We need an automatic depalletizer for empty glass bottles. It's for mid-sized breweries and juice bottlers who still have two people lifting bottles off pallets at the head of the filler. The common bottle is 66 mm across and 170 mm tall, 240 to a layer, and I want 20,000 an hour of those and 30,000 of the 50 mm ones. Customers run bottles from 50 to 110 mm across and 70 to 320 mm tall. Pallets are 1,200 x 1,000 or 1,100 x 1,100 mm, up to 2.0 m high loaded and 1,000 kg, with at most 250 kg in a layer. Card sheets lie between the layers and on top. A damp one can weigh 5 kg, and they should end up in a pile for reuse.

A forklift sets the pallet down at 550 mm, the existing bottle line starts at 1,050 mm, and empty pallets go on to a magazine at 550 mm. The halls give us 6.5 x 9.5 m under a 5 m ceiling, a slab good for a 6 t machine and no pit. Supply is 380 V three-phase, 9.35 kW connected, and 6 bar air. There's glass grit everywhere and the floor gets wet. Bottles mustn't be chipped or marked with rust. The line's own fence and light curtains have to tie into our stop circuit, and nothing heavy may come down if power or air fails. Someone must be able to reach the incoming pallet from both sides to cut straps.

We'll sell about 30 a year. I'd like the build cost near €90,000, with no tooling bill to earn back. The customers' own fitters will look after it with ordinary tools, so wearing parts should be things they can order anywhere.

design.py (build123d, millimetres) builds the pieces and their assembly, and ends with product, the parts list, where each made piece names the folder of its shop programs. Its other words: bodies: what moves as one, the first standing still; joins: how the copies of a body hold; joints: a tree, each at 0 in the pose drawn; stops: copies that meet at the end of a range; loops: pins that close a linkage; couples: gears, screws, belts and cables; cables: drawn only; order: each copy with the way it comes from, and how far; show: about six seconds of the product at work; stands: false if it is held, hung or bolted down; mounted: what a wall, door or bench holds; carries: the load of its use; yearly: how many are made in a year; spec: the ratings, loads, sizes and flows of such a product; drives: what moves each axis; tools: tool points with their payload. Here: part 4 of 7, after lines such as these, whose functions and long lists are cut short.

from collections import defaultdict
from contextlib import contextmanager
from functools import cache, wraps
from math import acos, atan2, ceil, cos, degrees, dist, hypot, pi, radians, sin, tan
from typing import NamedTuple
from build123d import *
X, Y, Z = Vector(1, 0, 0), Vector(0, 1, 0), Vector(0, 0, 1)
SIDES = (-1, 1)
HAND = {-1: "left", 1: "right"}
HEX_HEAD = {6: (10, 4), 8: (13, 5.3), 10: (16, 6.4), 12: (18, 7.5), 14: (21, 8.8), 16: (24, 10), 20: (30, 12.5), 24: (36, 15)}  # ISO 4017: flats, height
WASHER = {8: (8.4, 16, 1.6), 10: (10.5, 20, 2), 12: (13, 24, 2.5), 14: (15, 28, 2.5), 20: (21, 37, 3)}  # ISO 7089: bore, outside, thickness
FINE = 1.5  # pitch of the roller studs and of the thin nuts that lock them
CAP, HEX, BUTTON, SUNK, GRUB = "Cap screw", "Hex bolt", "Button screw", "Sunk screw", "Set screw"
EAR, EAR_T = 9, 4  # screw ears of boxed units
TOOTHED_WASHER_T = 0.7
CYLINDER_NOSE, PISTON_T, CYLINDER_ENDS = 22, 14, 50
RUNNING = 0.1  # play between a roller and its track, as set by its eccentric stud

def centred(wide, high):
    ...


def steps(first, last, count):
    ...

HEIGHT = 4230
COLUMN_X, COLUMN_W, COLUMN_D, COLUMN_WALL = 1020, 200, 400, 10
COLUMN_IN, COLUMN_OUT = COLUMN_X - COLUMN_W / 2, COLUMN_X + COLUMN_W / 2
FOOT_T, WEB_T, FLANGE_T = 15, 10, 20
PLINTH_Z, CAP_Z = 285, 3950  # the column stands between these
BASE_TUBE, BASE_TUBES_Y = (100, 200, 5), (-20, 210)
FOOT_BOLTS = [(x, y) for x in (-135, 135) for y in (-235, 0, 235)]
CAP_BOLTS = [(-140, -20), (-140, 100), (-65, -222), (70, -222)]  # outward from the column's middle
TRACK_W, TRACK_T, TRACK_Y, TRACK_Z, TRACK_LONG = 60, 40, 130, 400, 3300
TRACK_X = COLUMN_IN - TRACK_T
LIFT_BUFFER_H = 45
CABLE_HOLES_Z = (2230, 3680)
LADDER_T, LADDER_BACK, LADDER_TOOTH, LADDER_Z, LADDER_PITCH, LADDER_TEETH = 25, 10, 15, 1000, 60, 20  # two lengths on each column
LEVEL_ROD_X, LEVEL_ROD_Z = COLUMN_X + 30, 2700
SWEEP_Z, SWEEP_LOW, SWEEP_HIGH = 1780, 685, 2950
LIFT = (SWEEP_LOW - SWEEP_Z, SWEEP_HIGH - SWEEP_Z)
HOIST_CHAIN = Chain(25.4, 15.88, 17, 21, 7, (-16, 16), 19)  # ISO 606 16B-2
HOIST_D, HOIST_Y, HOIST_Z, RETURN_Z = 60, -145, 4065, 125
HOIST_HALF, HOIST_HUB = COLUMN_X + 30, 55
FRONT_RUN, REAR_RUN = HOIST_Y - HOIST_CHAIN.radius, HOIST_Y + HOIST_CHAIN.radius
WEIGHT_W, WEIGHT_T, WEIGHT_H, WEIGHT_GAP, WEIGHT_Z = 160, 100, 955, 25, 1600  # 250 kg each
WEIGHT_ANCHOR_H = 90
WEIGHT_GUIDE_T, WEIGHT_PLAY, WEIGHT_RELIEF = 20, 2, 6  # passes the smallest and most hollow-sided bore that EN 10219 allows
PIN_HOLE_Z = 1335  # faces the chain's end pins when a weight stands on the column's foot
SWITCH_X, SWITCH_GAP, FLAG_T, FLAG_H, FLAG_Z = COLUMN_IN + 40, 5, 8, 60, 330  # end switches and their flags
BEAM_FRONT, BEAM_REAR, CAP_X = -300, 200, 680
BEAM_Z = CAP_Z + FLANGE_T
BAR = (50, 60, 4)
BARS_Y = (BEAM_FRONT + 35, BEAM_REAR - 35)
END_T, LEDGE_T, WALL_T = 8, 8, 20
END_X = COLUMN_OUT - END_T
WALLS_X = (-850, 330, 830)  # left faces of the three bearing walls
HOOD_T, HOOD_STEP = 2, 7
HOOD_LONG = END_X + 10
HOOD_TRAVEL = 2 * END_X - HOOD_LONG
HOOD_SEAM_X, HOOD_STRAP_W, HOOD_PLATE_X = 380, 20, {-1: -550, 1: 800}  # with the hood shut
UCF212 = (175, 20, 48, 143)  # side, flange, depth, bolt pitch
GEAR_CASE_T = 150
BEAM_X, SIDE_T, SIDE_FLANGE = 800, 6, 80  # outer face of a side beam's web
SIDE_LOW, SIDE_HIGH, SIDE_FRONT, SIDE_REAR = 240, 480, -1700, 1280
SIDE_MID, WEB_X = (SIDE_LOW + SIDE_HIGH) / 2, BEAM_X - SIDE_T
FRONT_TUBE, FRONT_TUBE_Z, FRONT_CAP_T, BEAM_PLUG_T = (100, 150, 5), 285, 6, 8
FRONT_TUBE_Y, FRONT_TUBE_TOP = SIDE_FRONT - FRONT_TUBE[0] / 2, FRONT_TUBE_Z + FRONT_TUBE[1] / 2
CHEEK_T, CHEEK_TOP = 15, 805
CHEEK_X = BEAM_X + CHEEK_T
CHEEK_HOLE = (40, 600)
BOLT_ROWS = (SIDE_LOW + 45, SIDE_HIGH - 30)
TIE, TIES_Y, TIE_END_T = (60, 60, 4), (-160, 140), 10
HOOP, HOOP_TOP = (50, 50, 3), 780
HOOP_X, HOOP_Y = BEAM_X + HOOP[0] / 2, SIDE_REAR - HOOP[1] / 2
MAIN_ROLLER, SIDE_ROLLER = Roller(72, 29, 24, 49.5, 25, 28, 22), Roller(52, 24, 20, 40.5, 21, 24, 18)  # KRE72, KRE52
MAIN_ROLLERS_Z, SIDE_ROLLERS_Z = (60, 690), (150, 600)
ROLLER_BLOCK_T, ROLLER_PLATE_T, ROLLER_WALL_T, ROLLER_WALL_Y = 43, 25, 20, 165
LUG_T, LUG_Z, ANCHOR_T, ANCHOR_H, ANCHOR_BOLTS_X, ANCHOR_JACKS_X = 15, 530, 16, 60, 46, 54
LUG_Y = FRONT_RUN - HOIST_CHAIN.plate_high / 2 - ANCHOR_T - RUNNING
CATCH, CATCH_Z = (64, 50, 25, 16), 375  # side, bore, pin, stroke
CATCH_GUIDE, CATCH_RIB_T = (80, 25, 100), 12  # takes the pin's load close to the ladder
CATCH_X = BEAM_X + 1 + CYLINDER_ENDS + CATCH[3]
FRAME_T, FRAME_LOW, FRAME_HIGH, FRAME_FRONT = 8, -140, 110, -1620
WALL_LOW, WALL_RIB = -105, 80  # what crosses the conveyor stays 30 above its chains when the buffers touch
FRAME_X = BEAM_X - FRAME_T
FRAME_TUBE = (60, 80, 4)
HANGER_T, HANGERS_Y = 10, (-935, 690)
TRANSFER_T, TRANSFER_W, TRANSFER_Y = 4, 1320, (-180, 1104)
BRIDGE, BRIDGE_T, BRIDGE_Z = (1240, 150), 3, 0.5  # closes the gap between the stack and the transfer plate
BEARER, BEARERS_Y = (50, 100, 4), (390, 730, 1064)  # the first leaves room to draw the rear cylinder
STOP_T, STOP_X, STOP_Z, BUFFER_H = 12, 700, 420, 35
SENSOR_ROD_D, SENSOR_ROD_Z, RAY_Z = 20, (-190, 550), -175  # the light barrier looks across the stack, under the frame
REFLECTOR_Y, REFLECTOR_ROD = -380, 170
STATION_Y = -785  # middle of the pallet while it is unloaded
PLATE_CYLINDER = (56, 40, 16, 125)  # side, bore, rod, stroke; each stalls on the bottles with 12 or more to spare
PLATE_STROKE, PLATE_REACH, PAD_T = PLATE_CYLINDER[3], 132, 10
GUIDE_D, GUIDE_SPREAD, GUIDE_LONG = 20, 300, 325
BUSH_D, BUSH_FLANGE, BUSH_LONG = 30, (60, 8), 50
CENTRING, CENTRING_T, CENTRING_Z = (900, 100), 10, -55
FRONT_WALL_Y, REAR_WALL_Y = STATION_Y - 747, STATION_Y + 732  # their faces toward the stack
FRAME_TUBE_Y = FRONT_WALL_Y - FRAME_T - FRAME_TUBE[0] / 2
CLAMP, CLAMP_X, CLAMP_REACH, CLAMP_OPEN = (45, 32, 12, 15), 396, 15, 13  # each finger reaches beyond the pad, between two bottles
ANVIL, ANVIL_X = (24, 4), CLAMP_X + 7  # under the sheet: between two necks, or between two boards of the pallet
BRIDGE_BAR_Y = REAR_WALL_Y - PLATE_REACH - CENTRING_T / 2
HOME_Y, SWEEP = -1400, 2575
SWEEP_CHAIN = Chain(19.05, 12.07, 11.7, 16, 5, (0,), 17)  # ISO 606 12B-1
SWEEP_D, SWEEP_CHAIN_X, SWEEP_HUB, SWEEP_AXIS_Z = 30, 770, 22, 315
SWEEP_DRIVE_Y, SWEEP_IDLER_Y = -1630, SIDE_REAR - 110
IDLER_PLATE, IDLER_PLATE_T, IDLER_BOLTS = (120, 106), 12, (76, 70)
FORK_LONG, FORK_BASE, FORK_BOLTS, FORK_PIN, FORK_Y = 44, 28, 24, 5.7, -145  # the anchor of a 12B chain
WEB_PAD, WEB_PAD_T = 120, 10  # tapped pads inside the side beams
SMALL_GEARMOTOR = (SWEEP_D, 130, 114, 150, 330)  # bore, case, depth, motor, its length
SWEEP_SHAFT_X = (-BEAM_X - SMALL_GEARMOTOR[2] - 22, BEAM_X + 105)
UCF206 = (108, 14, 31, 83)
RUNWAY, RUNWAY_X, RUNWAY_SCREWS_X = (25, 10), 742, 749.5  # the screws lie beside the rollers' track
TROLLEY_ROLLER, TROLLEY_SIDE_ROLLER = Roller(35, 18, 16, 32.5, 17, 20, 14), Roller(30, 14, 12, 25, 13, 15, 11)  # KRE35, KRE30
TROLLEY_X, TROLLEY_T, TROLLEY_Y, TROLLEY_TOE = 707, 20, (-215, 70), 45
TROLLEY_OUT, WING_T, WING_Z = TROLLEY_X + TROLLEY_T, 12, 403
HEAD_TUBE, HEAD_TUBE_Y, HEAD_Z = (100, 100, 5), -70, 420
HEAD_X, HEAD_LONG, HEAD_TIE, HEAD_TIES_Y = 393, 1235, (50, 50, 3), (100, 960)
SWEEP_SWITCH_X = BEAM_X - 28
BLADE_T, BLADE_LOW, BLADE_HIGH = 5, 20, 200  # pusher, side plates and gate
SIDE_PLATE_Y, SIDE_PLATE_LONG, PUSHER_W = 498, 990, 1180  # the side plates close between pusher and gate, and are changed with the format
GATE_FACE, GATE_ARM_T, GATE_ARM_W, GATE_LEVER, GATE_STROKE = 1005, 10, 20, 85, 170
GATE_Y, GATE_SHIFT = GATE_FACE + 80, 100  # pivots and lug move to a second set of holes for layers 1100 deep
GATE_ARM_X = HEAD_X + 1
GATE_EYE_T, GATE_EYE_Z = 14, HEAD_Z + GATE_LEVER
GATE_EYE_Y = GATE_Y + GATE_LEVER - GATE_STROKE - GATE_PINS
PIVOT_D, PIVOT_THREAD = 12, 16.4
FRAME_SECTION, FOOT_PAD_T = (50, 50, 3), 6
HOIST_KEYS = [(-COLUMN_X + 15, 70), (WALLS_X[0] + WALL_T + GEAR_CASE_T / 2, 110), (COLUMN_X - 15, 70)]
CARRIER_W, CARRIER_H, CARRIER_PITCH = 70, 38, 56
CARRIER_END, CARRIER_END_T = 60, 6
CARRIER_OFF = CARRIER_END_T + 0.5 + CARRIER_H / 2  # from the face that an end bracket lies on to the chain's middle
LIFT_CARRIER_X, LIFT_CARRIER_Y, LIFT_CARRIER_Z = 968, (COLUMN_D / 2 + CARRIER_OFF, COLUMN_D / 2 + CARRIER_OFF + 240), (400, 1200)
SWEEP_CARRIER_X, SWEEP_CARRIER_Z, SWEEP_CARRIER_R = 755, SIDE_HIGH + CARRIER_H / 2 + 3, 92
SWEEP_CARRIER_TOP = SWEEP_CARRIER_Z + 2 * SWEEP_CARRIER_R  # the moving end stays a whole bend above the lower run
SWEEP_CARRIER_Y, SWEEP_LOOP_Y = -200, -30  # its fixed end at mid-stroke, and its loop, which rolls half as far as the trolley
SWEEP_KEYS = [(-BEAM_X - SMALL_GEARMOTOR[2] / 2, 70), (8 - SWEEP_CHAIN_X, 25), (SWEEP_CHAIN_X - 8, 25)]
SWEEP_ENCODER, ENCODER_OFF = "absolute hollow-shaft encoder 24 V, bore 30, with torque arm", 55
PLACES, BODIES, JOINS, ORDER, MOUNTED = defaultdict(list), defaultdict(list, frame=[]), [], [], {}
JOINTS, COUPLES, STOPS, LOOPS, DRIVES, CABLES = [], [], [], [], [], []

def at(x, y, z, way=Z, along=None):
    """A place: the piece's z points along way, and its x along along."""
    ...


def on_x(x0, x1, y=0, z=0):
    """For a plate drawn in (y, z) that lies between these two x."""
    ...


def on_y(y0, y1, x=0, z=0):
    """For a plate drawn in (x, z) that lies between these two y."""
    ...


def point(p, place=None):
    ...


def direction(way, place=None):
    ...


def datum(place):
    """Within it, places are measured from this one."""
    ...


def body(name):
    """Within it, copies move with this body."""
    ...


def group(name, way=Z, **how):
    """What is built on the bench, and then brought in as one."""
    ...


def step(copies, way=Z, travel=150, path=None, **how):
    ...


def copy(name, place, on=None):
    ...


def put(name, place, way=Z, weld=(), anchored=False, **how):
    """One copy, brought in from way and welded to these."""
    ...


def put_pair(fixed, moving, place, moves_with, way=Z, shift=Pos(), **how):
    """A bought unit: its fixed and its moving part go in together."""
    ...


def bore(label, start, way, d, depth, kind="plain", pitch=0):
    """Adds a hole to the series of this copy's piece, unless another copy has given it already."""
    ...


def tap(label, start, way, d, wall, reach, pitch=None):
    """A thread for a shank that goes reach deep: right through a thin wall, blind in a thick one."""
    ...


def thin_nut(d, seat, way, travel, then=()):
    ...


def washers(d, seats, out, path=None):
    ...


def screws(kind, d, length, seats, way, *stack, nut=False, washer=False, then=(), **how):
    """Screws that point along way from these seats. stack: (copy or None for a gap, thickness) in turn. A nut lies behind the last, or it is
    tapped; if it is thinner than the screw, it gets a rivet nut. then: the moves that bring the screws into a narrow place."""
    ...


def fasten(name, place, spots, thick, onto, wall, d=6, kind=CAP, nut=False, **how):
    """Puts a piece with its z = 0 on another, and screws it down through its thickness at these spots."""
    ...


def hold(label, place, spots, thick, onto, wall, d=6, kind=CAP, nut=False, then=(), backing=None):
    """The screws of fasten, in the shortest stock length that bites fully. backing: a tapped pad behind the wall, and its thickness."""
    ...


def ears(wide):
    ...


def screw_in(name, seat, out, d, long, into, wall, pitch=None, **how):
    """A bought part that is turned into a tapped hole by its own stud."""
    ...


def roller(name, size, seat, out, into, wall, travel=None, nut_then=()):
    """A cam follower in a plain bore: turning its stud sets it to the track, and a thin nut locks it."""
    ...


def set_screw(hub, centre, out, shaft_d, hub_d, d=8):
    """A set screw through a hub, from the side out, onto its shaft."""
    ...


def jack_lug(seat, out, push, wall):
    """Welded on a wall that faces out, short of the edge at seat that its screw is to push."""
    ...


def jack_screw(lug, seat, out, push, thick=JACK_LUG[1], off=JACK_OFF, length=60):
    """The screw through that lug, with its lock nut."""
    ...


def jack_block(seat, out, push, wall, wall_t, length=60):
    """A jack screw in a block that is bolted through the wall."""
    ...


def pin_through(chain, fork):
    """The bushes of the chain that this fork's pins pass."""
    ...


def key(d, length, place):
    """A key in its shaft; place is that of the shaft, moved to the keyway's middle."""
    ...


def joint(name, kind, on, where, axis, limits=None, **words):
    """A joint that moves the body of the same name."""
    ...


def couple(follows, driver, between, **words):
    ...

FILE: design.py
def stop(name, value, *between):
    STOPS.append({"joint": name, "at": value, "between": list(between)})


def drive(name, by, rated, peak, speed, **words):
    DRIVES.append({"joint": name, "by": by, "rated": rated, "peak": peak, "speed": speed, **words})


def air_slide(name, on, where, axis, limits, pair, rated, peak, speed, lands=None):
    """A slide that a cylinder drives from one end of its bore to the other, or until these two copies meet."""
    joint(name, "slide", on, where, axis, limits)
    for value, between in zip(limits, (pair, lands or pair)):
        stop(name, value, *between)
    drive(name, pair, rated, peak, speed)


def cable(d, finish, *way):
    """A cable round corners. way: points, in which None keeps the last value and a fourth number is the bend's radius, and the names of the bodies that carry what follows."""
    corners, on, here = [], "frame", (0, 0, 0)
    for item in way:
        if isinstance(item, str):
            on = item
        else:
            here = tuple(old if new is None else new for old, new in zip(here, item))
            corners.append((on, Vector(*here), item[3] if len(item) > 3 else 5 * d))
    through = []
    for k, (on, corner, radius) in enumerate(corners):
        legs = [(corners[j][1] - corner, 1 if j > k else -1) for j in (k - 1, k + 1) if 0 <= j < len(corners)]
        reach = min(radius, *(0.48 * leg.length for leg, _ in legs)) * (len(legs) - 1)
        through += [[on, point(corner + leg.normalized() * reach), direction(leg.normalized() * sign)] for leg, sign in legs]
    CABLES.append({"d": d, "finish": finish, "through": through})


def spot(label, *where):
    """A point of a piece, where this copy has it."""
    name, _, number = label.rpartition("-")
    return tuple(point(where, PLACES[name][int(number) - 1]))


def flange_bearing(name, size, shaft_d, centre, out, turns_with):
    """Slides a flange bearing onto its shaft, its back to the wall at centre, and tightens its set screw from above."""
    place = at(*centre, out)
    housing, ring = put_pair(name, f"{name} ring", place, turns_with, out)
    with body(turns_with):
        set_screw(ring, Vector(*centre) + out * (size[2] + 9), Vector(direction(Y, place)), shaft_d, shaft_d + 22)
    return housing, place


def bolted_bearing(name, size, shaft_d, centre, out, turns_with, wall, wall_t, d, **how):
    housing, place = flange_bearing(name, size, shaft_d, centre, out, turns_with)
    hold(housing, place, centred(size[3], size[3]), size[1], wall, wall_t, d, **how)


def gearmotor(name, size, place, keyed, turns_with, wall=None, wall_t=0, **how):
    """Slides a bevel gearmotor onto its shaft, whose key points toward keyed, and screws it to the wall through its case."""
    shaft_d, case, deep = size[:3]
    out, centre = Vector(direction(Z, place)), place.position
    pair = [copy(f"{name} gearmotor", place), copy(f"{name} output", at(*centre, out, keyed), turns_with)]
    step(pair, out, deep + 40)
    if wall:
        hold(pair[0], place, centred(case - 40, case - 40), deep, wall, wall_t, 8, **how)
    with body(turns_with):
        set_screw(pair[1], centre + out * (deep + 14), -keyed, shaft_d, shaft_d + 24)
    return pair


def placed(name, shape):
    return [place * shape for place in PLACES[name]]


def earth_bar(place, onto, wall, screw_long):
    out = Vector(direction(Z, place))
    terminals = put("Earth bar", place, out)
    for u, v in ears(60):
        put("Toothed washer", place * Pos(u, v, EAR_T), out)
        seat = point((u, v, EAR_T + TOOTHED_WASHER_T), place)
        screws(CAP, 6, screw_long, [seat], -out, (None, TOOTHED_WASHER_T), (terminals, EAR_T), (onto, wall))


def rod_optic(rod_name, optic_name, place, onto, wall, foot_z, optic_z, ray, way=-Z):
    """An upright rod in a clamp at place, and on it a sensor or a reflector that looks along ray."""
    clamp, axis = fasten("Rod clamp", place, ears(36), EAR_T, onto, wall), Vector(point((0, 0, 22), place)[:2])
    put(rod_name, at(*axis + Z * foot_z), way, travel=760)
    set_screw(clamp, axis + Z * place.position.Z, Vector(direction(Z, place)), SENSOR_ROD_D, 36, 6)
    optic = put(optic_name, at(*axis + Z * optic_z, Z, ray), way)
    set_screw(optic, axis + Z * optic_z, -ray if ray.dot(Vector(direction(Z, place))) < 0.9 else X, SENSOR_ROD_D, SENSOR_ROD_D + 20, 6)
    return optic


def stop_box(name, place, onto, wall):
    PARTS[f"{name} stop"] = box = fasten("Stop box", place, ears(70), EAR_T, onto, wall, 4)
    screw_in("Stop button", point((0, 0, 50), place), Vector(direction(Z, place)), 22, 10, box, 100, FINE)


def carrier_end(place, onto, wall):
    fasten("Carrier end", place, [(s * 20, 0) for s in SIDES], CARRIER_END_T, onto, wall, kind=SUNK)


def lay_out_columns():
    tops, webs, lugs = {}, {}, {}
    axle_top = lambda s, side: (s * COLUMN_X + side * COLUMN_W / 2, HOIST_Y, RETURN_Z + HEX_HEAD[20][0] / 2)
    with group("base"):
        for s in SIDES:
            foot = put("Base foot", at(s * COLUMN_X, 0, 0), anchored=True)
            webs[s] = [put("Plinth web", on_x(s * x, s * (x + WEB_T)), weld=foot) for x in (COLUMN_IN, COLUMN_OUT - WEB_T)]
            lugs[s] = {side: jack_lug(axle_top(s, side), X * side, -Z, web) for side, web in zip((-s, s), webs[s])}
            tops[s] = put("Plinth top", at(s * COLUMN_X, 0, PLINTH_Z - FLANGE_T), weld=webs[s])
        tubes = [put("Base tube", at(-COLUMN_IN, y, 135, X, Y), Y, weld=[webs[s][0] for s in SIDES]) for y in BASE_TUBES_Y]
    fasten("Input module", at(-700, BASE_TUBES_Y[1] + BASE_TUBE[0] / 2, 135, Y), ears(220), EAR_T, tubes[1], BASE_TUBE[2], 4)

    for s in SIDES:
        x, wheel = s * COLUMN_X, f"return wheel {HAND[s]}"
        with group(wheel, -Y):
            ring, PARTS[wheel] = put_pair("Return wheel ring", "Return wheel", at(x, HOIST_Y, RETURN_Z, X), wheel)
            for side in SIDES:
                put("Idler spacer", at(x + side * 35, HOIST_Y, RETURN_Z, X * side), X * side)
        washers(20, [(s * COLUMN_IN, HOIST_Y, RETURN_Z)], X * -s)
        screws(HEX, 20, 240, [(s * COLUMN_OUT, HOIST_Y, RETURN_Z)], X * -s, (None, COLUMN_W + WASHER[20][2]), nut=True, washer=True)
        for side, lug in lugs[s].items():
            jack_screw(lug, axle_top(s, side), X * side, -Z)
        joint(wheel, "hinge", "frame", (x, HOIST_Y, RETURN_Z), X)

        with group(f"column {HAND[s]}"):
            column = put(f"Column {HAND[s]}", at(x, 0, PLINTH_Z + FLANGE_T))
            foot = put("Column foot", at(x, 0, PLINTH_Z), -Z, weld=column)
            head = put("Column head", at(x, 0, CAP_Z - FLANGE_T / 2 * (1 + s), Z * s, X * s), weld=column)
            seats_z = {1: SWEEP_LOW + FRAME_LOW - LIFT_BUFFER_H, -1: SWEEP_HIGH + CHEEK_TOP + LIFT_BUFFER_H}
            shelves = {up: put("Buffer shelf", at(s * COLUMN_IN, 0, z - FLANGE_T * (up > 0), Z, X * -s), X * -s, weld=column) for up, z in seats_z.items()}
            for up, z in seats_z.items():
                put("Shelf gusset", at(s * COLUMN_IN, s * up * WEB_T / 2, z - FLANGE_T * up, Y * -s * up, X * -s), X * -s, weld=[column, shelves[up]])
            for k in range(2):
                put("Catch ladder", at(s * COLUMN_IN, -s * LADDER_T / 2, LADDER_Z + k * LADDER_TEETH * LADDER_PITCH, Y * s, X * -s), X * -s, weld=column)
            for y in (-TRACK_Y, TRACK_Y):
                track = put("Lift track", at(s * (TRACK_X + TRACK_T / 2), y, TRACK_Z, Z, X * s), X * -s)
                seats = [(s * TRACK_X, y * (1 - 12 / TRACK_Y), z) for z in steps(TRACK_Z + 50, TRACK_Z + TRACK_LONG - 50, 7)]
                screws(SUNK, 10, 50, seats, X * s, (track, TRACK_T), (column, COLUMN_WALL))
            for side in SIDES:
                tap(column, (x + side * 45, COLUMN_D / 2, CABLE_HOLES_Z[1] + 65), -Y, 8, COLUMN_WALL, COLUMN_WALL)  # for a cable duct
            for z in CABLE_HOLES_Z[s < 0:]:
                bore(column, (x, COLUMN_D / 2, z), -Y, 50, COLUMN_WALL)
                JOINS.append([put("Column grommet", at(x, COLUMN_D / 2, z, Y), Y), column, "press"])
            bore(column, pin_hole := (s * COLUMN_OUT, round(REAR_RUN), PIN_HOLE_Z), X * -s, 50, COLUMN_WALL)
            JOINS.append([put("Column plug", at(*pin_hole, X * s), X * s), column, "press"])
        screws(HEX, 16, 40, [(x + u, v, PLINTH_Z + FLANGE_T) for u, v in FOOT_BOLTS], -Z, (foot, FLANGE_T), (tops[s], FLANGE_T))
        PARTS[f"lift buffers {HAND[s]}"] = [screw_in("Lift buffer", (s * (BEAM_X + 5), 0, z), Z * up, 10, 20, shelves[up], FLANGE_T) for up, z in seats_z.items()]
        PARTS[f"column {HAND[s]}"], PARTS[f"column head {HAND[s]}"] = column, head

        weight = f"counterweight {HAND[s]}"
        with body(weight), group(weight, travel=CAP_Z - WEIGHT_Z + 50):
            faces = [REAR_RUN + side * WEIGHT_GAP / 2 for side in SIDES]
            front = put("Weight block", on_y(faces[0], faces[0] - WEIGHT_T, x, WEIGHT_Z))
            spacers = [put("Weight spacer", at(x + side * 58, REAR_RUN, WEIGHT_Z), Y, weld=front) for side in SIDES]
            rear = put("Weight block", on_y(faces[1], faces[1] + WEIGHT_T, x, WEIGHT_Z), Y, weld=spacers)
            for end, z in ((-1, WEIGHT_Z), (1, WEIGHT_Z + WEIGHT_H)):
                guide = put("Weight guide", at(x, 0, z + WEIGHT_GUIDE_T / 2 * (end - 1)), Z * end)
                for half, side in ((front, -1), (rear, 1)):
                    y = REAR_RUN + side * (WEIGHT_GAP + WEIGHT_T) / 2
                    put("Guide washer", at(x + side * 50, y + side * 10, z + end * WEIGHT_GUIDE_T, Z * end), Z * end)
                    screws(CAP, 12, 40, [(x + side * 50, y + side * 10, z + end * (WEIGHT_GUIDE_T + 3))], Z * -end, (None, 3), (guide, WEIGHT_GUIDE_T), (half, WEIGHT_H))
            anchor = PARTS[weight] = put("Weight anchor", at(x, REAR_RUN + HOIST_CHAIN.plate_high / 2 + RUNNING, WEIGHT_Z + WEIGHT_H + WEIGHT_ANCHOR_H / 2, Y))
            screws(HEX, 8, 110, [(x + side * 25, REAR_RUN + 22, WEIGHT_Z + WEIGHT_H + WEIGHT_ANCHOR_H) for side in SIDES], -Z, (anchor, WEIGHT_ANCHOR_H), (rear, WEIGHT_H))
        joint(weight, "slide", "frame", (x, REAR_RUN, WEIGHT_Z), Z, (-LIFT[1], -LIFT[0]))

    earth_bar(at(COLUMN_X + 60, COLUMN_D / 2, 3500, Y, Z), PARTS["column right"], COLUMN_WALL, 12)
    carrier_end(at(LIFT_CARRIER_X, COLUMN_D / 2, SWEEP_Z + LIFT_CARRIER_Z[0] + 82 + CARRIER_END / 2, Y), PARTS["column right"], COLUMN_WALL)
    clamp = at(LEVEL_ROD_X, COLUMN_D / 2, LEVEL_ROD_Z + 300, Y)
    rod_optic("Sensor rod", "Level scanner", clamp, PARTS["column right"], COLUMN_WALL, LEVEL_ROD_Z, SWEEP_HIGH + SIDE_HIGH - 15, Y, Z)
    for z in (SWEEP_LOW, SWEEP_HIGH):
        fasten("Proximity switch", at(-SWITCH_X, COLUMN_D / 2, z + FLAG_Z, Y, Z), ears(30), EAR_T, PARTS["column left"], COLUMN_WALL, 4)


def lay_out_top_beam():
    with group("top beam"):
        caps = {s: put("Beam cap", at(s * COLUMN_X, 0, CAP_Z + FLANGE_T / 2 * (1 - s), Z * s, X * s)) for s in SIDES}
        bars = [put("Beam bar", at(-END_X, y, BEAM_Z + BAR[1] / 2, X, Y), weld=list(caps.values())) for y in BARS_Y]
        for y, bar_above in zip((BEAM_FRONT + 25, BEAM_REAR - 25), bars):
            put("Beam ledge", at(-CAP_X, y, BEAM_Z - LEDGE_T / 2, X, Y), -Z, weld=bar_above)
        for side, y, bar_behind in zip(SIDES, BARS_Y, bars):
            put("Hood guide", at(-END_X, y + side * (BAR[0] / 2 + 3), BEAM_Z + 5, X, Y), Y * side, weld=bar_behind)
        walls = [put("Bearing wall" if x > 0 else "Drive wall", on_x(x, x + WALL_T), weld=bars) for x in WALLS_X]
        ends = {s: put("Beam end", on_x(s * END_X, s * COLUMN_OUT), weld=caps[s]) for s in SIDES}
        for s in SIDES:
            put("Beam gusset", at(s * END_X, BARS_Y[0] + 12 - s * END_T / 2, BEAM_Z + BAR[1], Y * s, X * -s), weld=[ends[s], bars[0]])
    for s in SIDES:
        seats = [(s * (COLUMN_X + u), v, BEAM_Z) for u, v in CAP_BOLTS]
        screws(CAP, 12, 40, seats, -Z, (caps[s], FLANGE_T), (PARTS[f"column head {HAND[s]}"], FLANGE_T))
    fasten("Beacon", at(COLUMN_OUT, 60, HEIGHT - 50, X, Y), ears(30), EAR_T, ends[1], END_T, 4)

    axis = lambda x: (x, HOIST_Y, HOIST_Z)
    backs = [(WALLS_X[0], -X), (WALLS_X[1] + WALL_T, X), (WALLS_X[2] + WALL_T, X)]
    sprockets = {}
    with group("hoist"):
        with body("hoist shaft"):
            put("Hoist shaft", at(*axis(-HOIST_HALF), X, Z))
            key(HOIST_D, HOIST_KEYS[1][1], at(*axis(HOIST_KEYS[1][0]), X, Z))
        gear_x = WALLS_X[0] + WALL_T
        case = copy("Hoist gearmotor", at(*axis(gear_x), X, Y))
        output = copy("Hoist output", at(*axis(gear_x), X, Z), "hoist shaft")
        step([case, output], -X, 500)
        encoder, ring = put_pair("Hoist encoder", "Hoist encoder ring", at(*axis(WALLS_X[1]), -X, Y), "hoist shaft", X, travel=900)
        with body("hoist shaft"):
            set_screw(output, axis(gear_x + GEAR_CASE_T + 12), -Y, HOIST_D, HOIST_D + 24)
            set_screw(ring, axis(WALLS_X[1] - 53), Z, HOIST_D, HOIST_D + 22)
        housings = [flange_bearing("Hoist bearing", UCF212, HOIST_D, axis(x), out, "hoist shaft") for x, out in backs]
        with body("hoist shaft"):
            for s, (x, long) in zip(SIDES, HOIST_KEYS[::2]):
                key(HOIST_D, long, at(*axis(x), X, Z))
                sprockets[s] = put("Hoist sprocket", at(*axis(s * COLUMN_X), X * -s, Z), X * s)
                set_screw(sprockets[s], axis(s * (COLUMN_X - HOIST_HUB + 12)), Y * s, HOIST_D, 2 * HOIST_CHAIN.shroud)
    for (housing, place), wall in zip(housings, walls):
        for u, v in centred(UCF212[3], UCF212[3]):
            seat, out = point((u, v, UCF212[1]), place), Vector(direction(Z, place))
            screws(CAP, 16, 40, [seat], -out, (housing, UCF212[1]), (wall, WALL_T), then=[out * 30 + Z * 2, Z * 300])
    seats = [(WALLS_X[0], y, z) for y, z in ((-25, 4000), (-25, 4130), (70, 4000), (40, 4070))]
    screws(CAP, 12, 40, seats, X, (walls[0], WALL_T), (case, GEAR_CASE_T))
    screws(CAP, 6, 16, [(WALLS_X[1] - 4, HOIST_Y + 73, HOIST_Z)], X, (encoder, 4), (walls[1], WALL_T))
    joint("hoist shaft", "hinge", "frame", axis(0), X)
    drive("lift", [case, output], 11300, 20000, 250, brake=True)  # 870 N m on wheels of 77 mm radius

    for s in SIDES:
        chain = put("Hoist chain", at(s * COLUMN_X, HOIST_Y, RETURN_Z, X, Z), in_place="threaded")
        wheel, weight = f"return wheel {HAND[s]}", f"counterweight {HAND[s]}"
        couple(wheel, "hoist shaft", [PARTS[wheel], sprockets[s]], belt=chain)
        couple(weight, "lift", [PARTS[weight], PARTS[f"anchor {HAND[s]}"]], belt=chain, ratio=-1)
    couple("hoist shaft", "lift", [sprockets[1], PARTS["anchor right"]], belt=chain, ratio=-HOIST_CHAIN.turn)

    def hood_half(name, start, strap, strap_x, plate_x, top):
        with group(name.lower()):
            half = put(name, on_x(start, END_X))
            put(strap, on_x(strap_x - HOOD_STRAP_W / 2, END_X), weld=half)
            put("Hood plate", at(plate_x, (BEAM_FRONT + BEAM_REAR) / 2, top), weld=half)
        return half

    hood = hood_half("Fixed hood", 0, "Inner hood strap", HOOD_SEAM_X, HOOD_PLATE_X[1], HEIGHT - HOOD_STEP - 1)
    for side, y, bar_behind in zip(SIDES, (BEAM_FRONT + HOOD_STEP + 1, BEAM_REAR - HOOD_STEP - 1), bars):
        screws(BUTTON, 6, 20, [(x, y, BEAM_Z + BAR[1] / 2) for x in steps(80, END_X - 80, 3)], Y * -side, (hood, HOOD_T), (bar_behind, BAR[2]))
    with body("hood"):
        sliding = hood_half("Sliding hood", END_X - HOOD_LONG, "Outer hood strap", HOOD_TRAVEL - HOOD_SEAM_X, HOOD_TRAVEL + HOOD_PLATE_X[-1], HEIGHT - 1)
    joint("hood", "slide", "frame", (0, 0, BEAM_Z), -X, (0, HOOD_TRAVEL), lifts_off=True)
    stop("hood", 0, sliding, ends[1])
    stop("hood", HOOD_TRAVEL, sliding, ends[-1])


def guided_slide(name, on, wall, out_by=0, rib=0):
    """Cylinder, bushes and rods on a wall whose face is z = 0; gives the three rod ends. Behind a rib, the cylinder comes up from below."""
    side, spots = PLATE_CYLINDER[0], [s * GUIDE_SPREAD for s in SIDES]
    way_in = [Z * -(PLATE_REACH + FRAME_T + out_by + rib + 5), *[Y * -200] * bool(rib)]
    bore(wall, (0, 0, 0), -Z, PLATE_CYLINDER[2] + 4, FRAME_T)
    cylinder, piston = put_pair("Plate cylinder", "Plate piston", at(0, 0, -FRAME_T), name, shift=Pos(0, 0, out_by), path=way_in)
    screws(CAP, 6, 20, [(u, v, 0) for u, v in centred(side - 16, side - 16)], -Z, (wall, FRAME_T), (cylinder, 100))
    for x in spots:
        bore(wall, (x, 0, 0), -Z, BUSH_D + 0.5, FRAME_T)
        fasten("Guide bush", at(x, 0, 0), [(s * 22, 0) for s in SIDES], BUSH_FLANGE[1], wall, FRAME_T, travel=BUSH_LONG + 5)
    with body(name):
        rods = [put("Guide rod", at(x, 0, PLATE_REACH + out_by, -Z), travel=GUIDE_LONG - PLATE_REACH - out_by + 15) for x in spots]
    air_slide(name, on, (0, 0, 0), Z, (-out_by, PLATE_STROKE - out_by), [cylinder, piston], 630 if out_by else 750, 750, 100)
    return zip([*rods, piston], [*spots, 0])


def centring_bar(name, wall, place, bar_name="Centring bar", rib=0):
    with datum(place):
        ends = guided_slide(name, "lift", wall, rib=rib)
        with body(name):
            if bar_name == "Clamp bar":
                with group("clamp bar", travel=30):
                    centring = put(bar_name, at(0, 0, PLATE_REACH))
                    anvils = {s: put("Clamp anvil", at(-s * ANVIL_X, CENTRING[1] / 2, PLATE_REACH, Y, -X), Y, weld=centring) for s in SIDES}
                sheet_clamps(name, centring, anvils)
            else:
                centring = put(bar_name, at(0, 0, PLATE_REACH), travel=30)
            for end, x in ends:
                screws(SUNK, 8, 25, [(x, 0, PLATE_REACH + CENTRING_T)], -Z, (centring, CENTRING_T), (end, 100))
            fasten("Centring pad", at(0, 0, PLATE_REACH + CENTRING_T), [(x, 0) for x in (-340, -90, 90, 340)], PAD_T, centring, CENTRING_T, kind=SUNK, travel=30)
    return centring


def sheet_clamps(on, centring, anvils):
    """Two fingers that pinch the sheet on the anvils of the front bar."""
    face = CENTRING[1] / 2 + ANVIL[1] + CLAMP_OPEN - CLAMP[3] - 10
    for side in SIDES:
        name, x = f"{HAND[side]} sheet clamp", -side * CLAMP_X
        pair = put_pair("Sheet clamp", "Clamp finger", at(x, face, PLATE_REACH - CLAMP[0] / 2, Y, X), name, -Z, Pos(0, 0, CLAMP[3]), travel=60)
        screws(CAP, 6, 12, [(x + s * 33, face - 30, PLATE_REACH - EAR_T) for s in SIDES], Z, (pair[0], EAR_T), (centring, CENTRING_T))
        air_slide(name, on, (x, 0, PLATE_REACH), -Y, (0, CLAMP_OPEN), pair, 415, 480, 50, [pair[1], anvils[side]])


def fall_catch(s, guide):
    """The locking cylinder goes through the cheek's window onto the back of its guide."""
    name, out, thick = f"fall catch {HAND[s]}", X * s, CATCH_GUIDE[1]
    bore(guide, (s * CATCH_X, 0, CATCH_Z), out, CATCH[2] + 0.5, thick)
    PARTS[name] = put_pair("Catch cylinder", "Catch pin", at(s * CATCH_X, 0, CATCH_Z, out, Y * s), name, -out)
    screws(SUNK, 6, 35, [(s * (CATCH_X + thick), u, CATCH_Z + v) for u, v in centred(48, 48)], -out, (guide, thick), (PARTS[name][0], 60))


def lay_out_cheeks():
    for s in SIDES:
        out = X * s
        with group(f"cheek {HAND[s]}", -out, travel=320):
            cheek = PARTS[f"cheek {HAND[s]}"] = put("Cheek", on_x(s * BEAM_X, s * CHEEK_X))
            blocks = [put("Roller block", at(s * CHEEK_X, 0, z, out, Z), out, weld=cheek) for z in MAIN_ROLLERS_Z]
            middle = CHEEK_X + ROLLER_BLOCK_T + ROLLER_PLATE_T / 2
            plates = [put("Roller plate", at(s * middle, -95, z, Y, Z * s), out, weld=stub) for stub, z in zip(blocks, MAIN_ROLLERS_Z)]
            walls = {side: put("Roller wall", at(s * CHEEK_X, side * (ROLLER_WALL_Y + ROLLER_WALL_T / 2) + s * ROLLER_WALL_T / 2, 0, Y * -s, out), out, weld=cheek) for side in SIDES}
            lug = put("Chain lug", at(s * CHEEK_X, LUG_Y - LUG_T / 2 * (1 - s), LUG_Z, Y * -s, out), out, weld=cheek)
            if s < 0:
                put("Lift flag", on_y(COLUMN_D / 2 + 10, COLUMN_D / 2 + 10 + FLAG_T), out, weld=cheek)
            ribs = [put("Catch rib", at(0, (side * (CATCH_GUIDE[0] + CATCH_RIB_T) + s * CATCH_RIB_T) / 2, CATCH_Z, Y * -s, out), out, weld=cheek) for side in SIDES]
            guide = put("Catch guide", at(s * (CATCH_X + CATCH_GUIDE[1] / 2), 0, CATCH_Z - CATCH_GUIDE[2] / 2, Z, Y * s), out, weld=ribs)
            jacks = {(seat := (s * COLUMN_X + side * ANCHOR_JACKS_X, LUG_Y, LUG_Z + ANCHOR_H / 2)): jack_lug(seat, Y, -Z, lug) for side in SIDES}
            for side in SIDES:
                bore(cheek, (s * BEAM_X, CHEEK_HOLE[0], CHEEK_HOLE[1] + side * 45), out, 11, CHEEK_T)
            for side, wall in walls.items():
                for z in SIDE_ROLLERS_Z:
                    seat = (s * (TRACK_X - SIDE_ROLLER.d / 2 - RUNNING), side * ROLLER_WALL_Y, z)
                    roller("Lift side roller", SIDE_ROLLER, seat, Y * -side, wall, ROLLER_WALL_T)
            for roller_plate, z, away in zip(plates, MAIN_ROLLERS_Z, SIDES):
                for side in SIDES:
                    y = side * (TRACK_Y - TRACK_W / 2 - MAIN_ROLLER.d / 2 - RUNNING)
                    roller("Lift roller", MAIN_ROLLER, (s * (middle + ROLLER_PLATE_T / 2), y, z), out, roller_plate, ROLLER_PLATE_T, nut_then=[Z * away * 300])
                    bore(cheek, (s * BEAM_X, y, z), out, 20, CHEEK_T)  # for the key that turns the stud
            anchor = PARTS[f"anchor {HAND[s]}"] = put("Chain anchor", at(s * COLUMN_X, LUG_Y + ANCHOR_T, LUG_Z, -Y), Y)
            screws(CAP, 12, 30, [(s * COLUMN_X + side * ANCHOR_BOLTS_X, LUG_Y - LUG_T, LUG_Z) for side in SIDES], Y, (None, LUG_T), (anchor, ANCHOR_T), washer=True)
            for seat, jack in jacks.items():
                jack_screw(jack, seat, Y, -Z)
            switch = PARTS[f"chain switch {HAND[s]}"] = put("Chain switch", place := at(s * COLUMN_X, LUG_Y, LUG_Z + 57, Y), Y)
            screws(CAP, 4, 12, [point((*ear, EAR_T), place) for ear in ears(26)], -Y, (switch, EAR_T), (lug, LUG_T))
            fall_catch(s, guide)
        for value, buffer in zip(LIFT, PARTS[f"lift buffers {HAND[s]}"]):
            stop("lift", value, cheek, buffer)
    joint("lift", "slide", "frame", (0, 0, 0), Z, LIFT)
    for s in SIDES:
        name = f"fall catch {HAND[s]}"
        air_slide(name, "lift", (s * CHEEK_X, 0, CATCH_Z), X * s, (0, CATCH[3]), PARTS[name], 150, 800, 300)  # spring out, air back

    with group("ties", travel=200):
        ends = {s: put("Tie end", on_x(s * BEAM_X, s * (BEAM_X - TIE_END_T))) for s in SIDES}
        ties = [put("Tie tube", at(TIE_END_T - BEAM_X, y, CHEEK_TOP - 40, X, Y), weld=list(ends.values())) for y in TIES_Y]
        for part, name, wide, x in (("catch valve", "Brake valve", 60, 250), ("tie box", "Junction box", 160, 480)):
            PARTS[part] = fasten(name, at(x, TIES_Y[0] + TIE[0] / 2, CHEEK_TOP - 40, Y), ears(wide), EAR_T, ties[0], TIE[2], 4)
    for s in SIDES:
        seats = [(s * (BEAM_X - TIE_END_T), y, CHEEK_TOP - 40) for y in (-85, -10, 65)]
        screws(CAP, 12, 30, seats, X * s, (ends[s], TIE_END_T), (PARTS[f"cheek {HAND[s]}"], CHEEK_T), then=[X * -s * 150])


def lay_out_beam_frame():
    beams = {}
    with group("beam frame", -Y, travel=1600):
        front = put("Front tube", at(-BEAM_X, FRONT_TUBE_Y, FRONT_TUBE_Z, X, Y))
        for s in SIDES:
            PARTS[f"tube cap {HAND[s]}"] = put("Front tube cap", on_x(s * BEAM_X, s * (BEAM_X + FRONT_CAP_T), FRONT_TUBE_Y, FRONT_TUBE_Z), X * s, weld=front)
        for s in SIDES:
            with group(f"side beam {HAND[s]}", Y):
                beams[s] = PARTS[f"beam {HAND[s]}"] = put(f"Side beam {HAND[s]}", at(s * BEAM_X, SIDE_FRONT, SIDE_MID, Y, Z * -s))
                PARTS[f"pad {HAND[s]}"] = put("Bearing pad" if s > 0 else "Motor pad", on_x(s * WEB_X, s * (WEB_X - WEB_PAD_T), SWEEP_DRIVE_Y, SWEEP_AXIS_Z), X * -s, weld=beams[s])
                plug = put("Beam plug", at(0, SIDE_FRONT + BEAM_PLUG_T * (1 + s) / 2, 0, Y * -s, X * s), -Y, weld=beams[s])
                end = put("Front stop", on_y(SIDE_FRONT - STOP_T, SIDE_FRONT, s * (STOP_X + 50)), -Y, weld=beams[s])
                for up, flange in ((1, SIDE_LOW), (-1, SIDE_HIGH)):
                    runway = put("Runway", at(s * RUNWAY_X, SIDE_FRONT + 20, flange + up * (SIDE_T + RUNWAY[1] / 2), Y, X * s), X * -s)
                    seats = [(s * RUNWAY_SCREWS_X, y, flange) for y in steps(SIDE_FRONT + 50, SIDE_REAR - 30, 8)]
                    screws(SUNK, 5, 16, seats, Z * up, (beams[s], SIDE_T), (runway, RUNWAY[1]))
                PARTS[f"front buffer {HAND[s]}"] = screw_in("Buffer", (s * (TROLLEY_X + TROLLEY_T / 2), SIDE_FRONT, STOP_Z), Y, 8, 10, end, STOP_T)
            deep, wall = FRONT_TUBE[0], FRONT_TUBE[2]
            seats = [(s * x, SIDE_FRONT - deep, z) for x in (735, 770) for z in (SIDE_LOW + 25, FRONT_TUBE_TOP - 20)]
            screws(HEX, 8, 110, seats, Y, (front, wall), (None, deep - 2 * wall), (front, wall), (plug, BEAM_PLUG_T))
    for s in SIDES:
        seats = [(s * WEB_X, y, z) for y in (-290, -110, 110, 260) for z in BOLT_ROWS]
        screws(HEX, 12, 20, seats, X * s, (beams[s], SIDE_T), (PARTS[f"cheek {HAND[s]}"], CHEEK_T))
        screws(HEX, 6, 8, [(s * BEAM_X, y, SIDE_HIGH - 55) for y in (830, 870)], X * -s, (beams[s], SIDE_T))  # plug the threads for a switch bracket

    fasten("Air unit", at(BEAM_X, 385, SIDE_HIGH - 40, X), ears(70), EAR_T, beams[1], SIDE_T)
    y = LIFT_CARRIER_Y[1] + CARRIER_H / 2 + 3
    bracket = put("Carrier bracket", at(BEAM_X, y, SIDE_MID - 60), X)
    screws(CAP, 6, 12, [(BEAM_X + 5, y + 50, z) for z in (SIDE_MID - 35, SIDE_MID + 70)], -X, (bracket, 5), (beams[1], SIDE_T))
    carrier = put("Lift carrier", on_x(LIFT_CARRIER_X, LIFT_CARRIER_X), path=[Z * 200, Y * 600])
    screws(CAP, 6, 12, [(LIFT_CARRIER_X + u, y + 5, LIFT_CARRIER_Z[0] - 20) for u in (-20, 20)], -Y, (bracket, 5), (carrier, 8))

def lay_out_lower_frame():
    with group("lower frame", path=[Z * -10, Y * -1400]):
        sides = {s: put("Frame side", on_x(s * FRAME_X, s * BEAM_X)) for s in SIDES}
        both = list(sides.values())
        front = put("Frame tube", at(-FRAME_X, FRAME_TUBE_Y, FRAME_HIGH - 5 - FRAME_TUBE[1] / 2, X, Y), weld=both)
        front_wall = put("Front wall", on_y(FRONT_WALL_Y - FRAME_T, FRONT_WALL_Y), Y, weld=front)
        rear_wall = put("Rear wall", on_y(REAR_WALL_Y, REAR_WALL_Y + FRAME_T), weld=both)
        for z in (WALL_LOW + FRAME_T / 2, -TRANSFER_T - FRAME_T / 2):
            put("Wall rib", at(-FRAME_X, REAR_WALL_Y + FRAME_T + WALL_RIB / 2, z, X, Y), Y, weld=[rear_wall, *both])
        bearers = [put("Bearer", at(-FRAME_X, y, -TRANSFER_T - BEARER[1] / 2, X, Y), weld=both) for y in BEARERS_Y]
        centring_bar("front bar", front_wall, at(0, FRONT_WALL_Y, CENTRING_Z, Y, -X), "Clamp bar")
        bridge_bar = centring_bar("rear bar", rear_wall, at(0, REAR_WALL_Y, CENTRING_Z, -Y, X), "Bridge bar", WALL_RIB)
        for s in SIDES:
            centring_bar(f"{HAND[s]} bar", sides[s], at(s * FRAME_X, STATION_Y, CENTRING_Z, X * -s, Y * -s))
        for part, name, wide, x in (("frame valves", "Valve island", 290, -250), ("frame box", "Junction box", 160, 150)):
            PARTS[part] = fasten(name, at(x, FRAME_TUBE_Y, FRAME_HIGH - 5), ears(wide), EAR_T, front, FRAME_TUBE[2], 4)
    for s in SIDES:
        screws(HEX, 12, 20, [(s * FRAME_X, y, CENTRING_Z) for y in (-140, 60, 140)], X * s, (sides[s], FRAME_T), (PARTS[f"cheek {HAND[s]}"], CHEEK_T))
        for y in HANGERS_Y:
            hanger, face = put("Hanger", on_x(s * BEAM_X, s * (BEAM_X + HANGER_T), y), X * s, travel=40), s * (BEAM_X + HANGER_T)
            screws(HEX, 6, 16, [(face, y + u, z) for u in (-45, 0, 45) for z in BOLT_ROWS], X * -s, (hanger, HANGER_T), (PARTS[f"beam {HAND[s]}"], SIDE_T))
            screws(HEX, 8, 20, [(face, y, z) for z in (-90, -60, -30)], X * -s, (hanger, HANGER_T), (sides[s], FRAME_T))
    transfer = put("Transfer plate", at(0, 0, -TRANSFER_T), travel=40)
    for bearer, y in zip(bearers, BEARERS_Y):
        screws(SUNK, 4, 16, [(x, y, 0) for x in (-630, 0, 630)], -Z, (transfer, TRANSFER_T), (bearer, BEARER[2]))
    with body("rear bar"):
        bridge = put("Bridge", at(0, 0, BRIDGE_Z), travel=40)
        screws(SUNK, 4, 16, [(x, BRIDGE_BAR_Y, BRIDGE_Z + BRIDGE_T) for x in steps(-420, 420, 5)], -Z, (bridge, BRIDGE_T), (bridge_bar, CENTRING[1]))

    clamps = {-1: at(-BEAM_X - FRONT_CAP_T, FRONT_TUBE_Y, FRONT_TUBE_Z, -X, -Y), 1: at(BEAM_X, REFLECTOR_Y, CENTRING_Z, X, Y)}
    rods = {s: Vector(point((0, 0, 22), place)[:2]) for s, place in clamps.items()}
    for s, rod_name, optic_name, onto, wall in ((-1, "Sensor rod", "Light barrier", PARTS["tube cap left"], FRONT_CAP_T), (1, "Reflector rod", "Reflector", sides[1], FRAME_T)):
        rod_optic(rod_name, optic_name, clamps[s], onto, wall, SENSOR_ROD_Z[0], RAY_Z, (rods[-s] - rods[s]).normalized())


def pivot(name, seat, out, into, wall):
    """A shoulder screw in a tapped plate, locked by a thin nut."""
    screw_in(name, seat, out, 10, PIVOT_THREAD, into, wall, travel=36)
    thin_nut(10, Vector(*seat) - out * wall, -out, 10)


def lay_out_gate(head_sides, lug):
    arms = {}
    with body("gate"), group("gate", Y, travel=200):
        leaf = put("Gate plate", on_y(GATE_FACE + PAD_T, GATE_FACE + PAD_T + BLADE_T))
        for s, name in zip(SIDES, ("Gate lever", "Gate arm")):
            arms[s] = put(name, on_x(s * GATE_ARM_X, s * (GATE_ARM_X + GATE_ARM_T), GATE_Y, HEAD_Z), Y, weld=leaf)
        fasten("End pad", on_y(0, GATE_FACE + PAD_T), PAD_SCREWS, PAD_T, leaf, BLADE_T, 5, SUNK)
    for s in SIDES:
        bore(arms[s], (s * GATE_ARM_X, GATE_Y, HEAD_Z), X * s, PIVOT_D + 0.03, GATE_ARM_T, "ream")
        pivot("Gate pivot", (s * HEAD_X, GATE_Y, HEAD_Z), X * s, head_sides[s], FRAME_T)
        tap(head_sides[s], (s * HEAD_X, GATE_Y + GATE_SHIFT, HEAD_Z), X * -s, 10, FRAME_T, PIVOT_THREAD)
    x = -GATE_ARM_X - GATE_ARM_T - 1 - GATE_EYE_T / 2
    place, nose = at(x, GATE_EYE_Y, GATE_EYE_Z, Y, X), 40 + GATE_STROKE + CYLINDER_ENDS
    with body("gate cylinder"):
        pair = put_pair("Gate cylinder", "Gate piston", place, "gate piston", shift=Pos(0, 0, nose + GATE_STROKE))
    pivot("Eye pin", (-HEAD_X - GATE_ARM_T, GATE_EYE_Y, GATE_EYE_Z), -X, lug, GATE_ARM_T)
    with body("gate"):
        pivot("Eye pin", (-GATE_ARM_X - GATE_ARM_T, GATE_Y + GATE_LEVER, GATE_EYE_Z), -X, arms[-1], GATE_ARM_T)
    joint("gate", "hinge", "sweep", (0, GATE_Y, HEAD_Z), X, (0, 90))
    joint("gate cylinder", "hinge", "sweep", (x, GATE_EYE_Y, GATE_EYE_Z), X, (-1, 8))
    air_slide("gate piston", "gate cylinder", (x, GATE_EYE_Y, GATE_EYE_Z), -Y, (0, GATE_STROKE), pair, 630, 750, 200)
    LOOPS.append({"between": ["gate piston", "gate"], "at": point((x, GATE_Y + GATE_LEVER, GATE_EYE_Z)), "axis": direction(X)})


PAD_SCREWS = [(u, v) for u in (-460, 0, 460) for v in (BLADE_LOW + 35, BLADE_HIGH - 35)]


def lay_out_trolley():
    sides, head_sides = {}, {}
    cross = put("Head tube", at(-TROLLEY_X, HEAD_TUBE_Y, HEAD_Z, X, Y))
    for s in SIDES:
        out = X * s
        sides[s] = PARTS[f"trolley {HAND[s]}"] = put("Trolley side", on_x(s * TROLLEY_X, s * TROLLEY_OUT), out, weld=cross)
        head_sides[s] = put("Head side", on_x(s * (HEAD_X - FRAME_T), s * HEAD_X), Y, weld=cross)
    for y in HEAD_TIES_Y:
        put("Head tie", at(FRAME_T - HEAD_X, y, HEAD_Z, X, Y), weld=list(head_sides.values()))
    mast = put("Carrier mast", on_y(HEAD_TUBE_Y - CARRIER_END / 2, HEAD_TUBE_Y + CARRIER_END / 2), weld=cross)
    put("Trolley flag", on_y(HEAD_TUBE_Y - FLAG_T / 2, HEAD_TUBE_Y + FLAG_T / 2), weld=cross)
    wings = {s: put("Trolley wing", at(s * TROLLEY_OUT, 0, WING_Z + WING_T / 2 * (1 - s), Z * s, X * s), X * s, weld=sides[s]) for s in SIDES}
    lug = put("Gate lug", on_x(-HEAD_X, -HEAD_X - GATE_ARM_T, GATE_EYE_Y, GATE_EYE_Z), -X)
    seats = [(-HEAD_X - GATE_ARM_T, GATE_EYE_Y, HEAD_Z + s * 22) for s in SIDES]
    screws(HEX, 8, 20, seats, X, (lug, GATE_ARM_T), (head_sides[-1], FRAME_T))
    for _x, y, z in seats:
        tap(head_sides[-1], (-HEAD_X, y + GATE_SHIFT, z), X, 8, FRAME_T, FRAME_T)
    carrier_end(at(SWEEP_CARRIER_X, HEAD_TUBE_Y, SWEEP_CARRIER_TOP + CARRIER_OFF, -Z), mast, CARRIER_END_T)
    for s in SIDES:
        fork = PARTS[f"fork {HAND[s]}"] = put("Chain fork", at(s * SWEEP_CHAIN_X, FORK_Y, WING_Z, -Z, Y), X * s)
        screws(HEX, 8, 30, [(s * SWEEP_CHAIN_X, FORK_Y + side * FORK_BOLTS / 2, WING_Z + WING_T) for side in SIDES], -Z, (wings[s], WING_T), (fork, FORK_BASE))
        inset = SIDE_T + RUNWAY[1] + TROLLEY_ROLLER.d / 2 + RUNNING
        for y, toe in ((TROLLEY_Y[0] + 30, 0), (TROLLEY_Y[1] - 30, TROLLEY_TOE)):
            for along, z in ((y + toe, SIDE_LOW + inset), (y, SIDE_HIGH - inset)):
                roller("Trolley roller", TROLLEY_ROLLER, (s * TROLLEY_OUT, along, z), X * s, sides[s], TROLLEY_T, travel=100)
            roller("Trolley side roller", TROLLEY_SIDE_ROLLER, (s * (WEB_X - TROLLEY_SIDE_ROLLER.d / 2 - RUNNING), y, WING_Z), -Z, wings[s], WING_T)

    under, top = HEAD_Z - HEAD_TUBE[1] / 2, HEAD_Z + HEAD_TUBE[1] / 2
    pusher = put("Pusher", on_x(-PUSHER_W / 2, 0), -Z)
    screws(HEX, 8, 20, [(x, HEAD_TUBE_Y + 28, under - BLADE_T) for x in steps(-550, 550, 6)], Z, (pusher, BLADE_T), (cross, HEAD_TUBE[2]))
    fasten("End pad", at(0, -PAD_T, 0, Y, -X), PAD_SCREWS, PAD_T, pusher, BLADE_T, 5, SUNK)
    PARTS["trolley valves"] = fasten("Valve island", at(-500, HEAD_TUBE_Y, top), ears(290), EAR_T, cross, HEAD_TUBE[2], 4)
    PARTS["trolley box"] = fasten("Junction box", at(-125, HEAD_TUBE_Y, top), ears(160), EAR_T, cross, HEAD_TUBE[2], 4)
    lay_out_gate(head_sides, lug)
    for s in SIDES:
        name, face = f"{HAND[s]} plate", PLATE_REACH + PLATE_STROKE
        with datum(at(s * HEAD_X, SIDE_PLATE_Y, HEAD_Z, X * s, Y * s)):
            ends = guided_slide(name, "sweep", head_sides[s], PLATE_STROKE)
            with body(name):
                side_plate = put("Side plate", at(0, -HEAD_Z, face), path=[Z * 15, Y * -500])
                for end, x in ends:
                    screws(CAP, 8, 25, [(x, 0, face + BLADE_T)], -Z, (side_plate, BLADE_T), (end, 100))
                fasten("Blade pad", at(0, -HEAD_Z, face, -Z, -X), PAD_SCREWS, PAD_T, side_plate, BLADE_T, 5, SUNK, travel=40)


def lay_out_sweep():
    beams = {s: PARTS[f"beam {HAND[s]}"] for s in SIDES}
    axis = lambda x: (x, SWEEP_DRIVE_Y, SWEEP_AXIS_Z)
    with body("sweep shaft"):
        sprockets = {s: put("Small sprocket", at(*axis(s * SWEEP_CHAIN_X), X * -s, Z), X * -s) for s in SIDES}
        with group("sweep shaft", X, travel=1900):
            put("Sweep shaft", at(*axis(SWEEP_SHAFT_X[0]), X, Z))
            for x, long in SWEEP_KEYS:
                key(SWEEP_D, long, at(*axis(x), X, Z))
        for s in SIDES:
            bore(beams[s], axis(s * BEAM_X), X * -s, SWEEP_D + 12, SIDE_T)
            set_screw(sprockets[s], axis(s * (SWEEP_CHAIN_X - SWEEP_HUB + 6)), Y, SWEEP_D, 2 * SWEEP_CHAIN.shroud, 6)
    pair = gearmotor("Sweep", SMALL_GEARMOTOR, at(*axis(-BEAM_X), -X, Y), Z, "sweep shaft", beams[-1], SIDE_T, backing=(PARTS["pad left"], WEB_PAD_T))
    bolted_bearing("Sweep bearing", UCF206, SWEEP_D, axis(BEAM_X), X, "sweep shaft", beams[1], SIDE_T, 10, backing=(PARTS["pad right"], WEB_PAD_T))
    encoder, ring = put_pair("Sweep encoder", "Sweep encoder ring", at(*axis(BEAM_X + ENCODER_OFF), X), "sweep shaft", X)
    hold(encoder, at(*axis(BEAM_X), X), [(88, 0)], EAR_T, beams[1], SIDE_T)
    with body("sweep shaft"):
        set_screw(ring, axis(BEAM_X + ENCODER_OFF + 41), Z, SWEEP_D, SWEEP_D + 22)
    joint("sweep shaft", "hinge", "lift", axis(0), X)

    with datum(Pos(0, HOME_Y, 0)), body("sweep"), group("trolley", Y, travel=SIDE_REAR - SIDE_FRONT):
        lay_out_trolley()
    carrier = put("Sweep carrier", on_x(SWEEP_CARRIER_X, SWEEP_CARRIER_X), path=[Y * (CARRIER_END + 20), X * -200])
    screws(CAP, 6, 16, [(SWEEP_CARRIER_X + 8, SWEEP_CARRIER_Y - y, SIDE_HIGH + 8) for y in (28, 55)], -Z, (carrier, 8), (beams[1], SIDE_T))
    joint("sweep", "slide", "lift", (0, HOME_Y, SIDE_MID), Y, (0, SWEEP))
    drive("sweep", pair, 2300, 4000, 300, brake=True)  # 120 N m on wheels of 52 mm radius

    for s in SIDES:
        name, centre = f"sweep idler {HAND[s]}", (s * SWEEP_CHAIN_X, SWEEP_IDLER_Y, SWEEP_AXIS_Z)
        with group(name, X * -s):
            carrier = put("Idler plate", at(s * WEB_X, *centre[1:], X * -s))
            _ring, idler = put_pair("Sweep idler ring", "Sweep idler", at(*centre, X * -s), name, X * -s)
            screws(CAP, 12, 40, [(s * (SWEEP_CHAIN_X - 17), *centre[1:])], X * s, (None, WEB_X - IDLER_PLATE_T - SWEEP_CHAIN_X + 17), (carrier, IDLER_PLATE_T))
        seats = [(s * BEAM_X, SWEEP_IDLER_Y + u, SWEEP_AXIS_Z + v) for u, v in centred(*IDLER_BOLTS)]
        screws(HEX, 10, 20, seats, X * -s, (None, SIDE_T), (carrier, IDLER_PLATE_T), washer=True)
        jack_block((s * WEB_X, SWEEP_IDLER_Y - IDLER_PLATE[0] / 2, SWEEP_AXIS_Z), X * -s, Y, beams[s], SIDE_T)
        chain = put("Sweep chain", at(*axis(s * SWEEP_CHAIN_X), X, Y), in_place="threaded")
        pin_through(chain, PARTS[f"fork {HAND[s]}"])
        joint(name, "hinge", "lift", centre, X)
        couple(name, "sweep shaft", [idler, sprockets[s]], belt=chain)
    couple("sweep shaft", "sweep", [sprockets[1], PARTS["fork right"]], belt=chain, ratio=-SWEEP_CHAIN.turn)

    with group("hoop", Y):
        top = put("Hoop top", at(-HOOP_X, HOOP_Y, HOOP_TOP - HOOP[0] / 2, X, Z))
        posts = {s: put("Hoop post", at(s * HOOP_X, HOOP_Y, SIDE_LOW, Z, X * s), -Z, weld=top) for s in SIDES}
        for s in SIDES:
            end = put("Rear stop", on_y(SIDE_REAR, SIDE_REAR + STOP_T, s * (STOP_X + 70), STOP_Z) * Rot(0, 90 * (1 - s), 0) * Pos(0, 0, -STOP_T / 2 * (1 - s)), Y, weld=posts[s])
            buffer = screw_in("Buffer", (s * (TROLLEY_X + TROLLEY_T / 2), SIDE_REAR, STOP_Z), -Y, 8, 10, end, STOP_T)
            stop("sweep", 0, PARTS[f"trolley {HAND[s]}"], PARTS[f"front buffer {HAND[s]}"])
            stop("sweep", SWEEP, PARTS[f"trolley {HAND[s]}"], buffer)
    for s in SIDES:
        seats, wall = [(s * (BEAM_X + HOOP[0]), HOOP_Y + u, z) for u in (-10, 10) for z in BOLT_ROWS], (posts[s], HOOP[2])
        screws(HEX, 6, 60, seats, X * -s, wall, (None, HOOP[0] - 2 * HOOP[2]), wall, (beams[s], SIDE_T))
    for y in (0, SWEEP):
        fasten("Proximity switch", at(-SWEEP_SWITCH_X, HOME_Y + HEAD_TUBE_Y + y, SIDE_HIGH, Z, Y), ears(30), EAR_T, beams[-1], SIDE_T, 4)


def bolt_circle(d, z, count=10):
    return [(d / 2 * cos(angle), d / 2 * sin(angle), z) for angle in (radians(360 * k / count) for k in range(count))]


def leg(name, x, y, pad_toward=X, weld=()):
    """A leg with its anchored foot pad, both brought in from below."""
    upright = put(name, at(x, y, FOOT_PAD_T), -Z, weld=weld)
    put("Foot pad", at(x, y, 0, Z, pad_toward), -Z, weld=upright, anchored=True)
    return upright
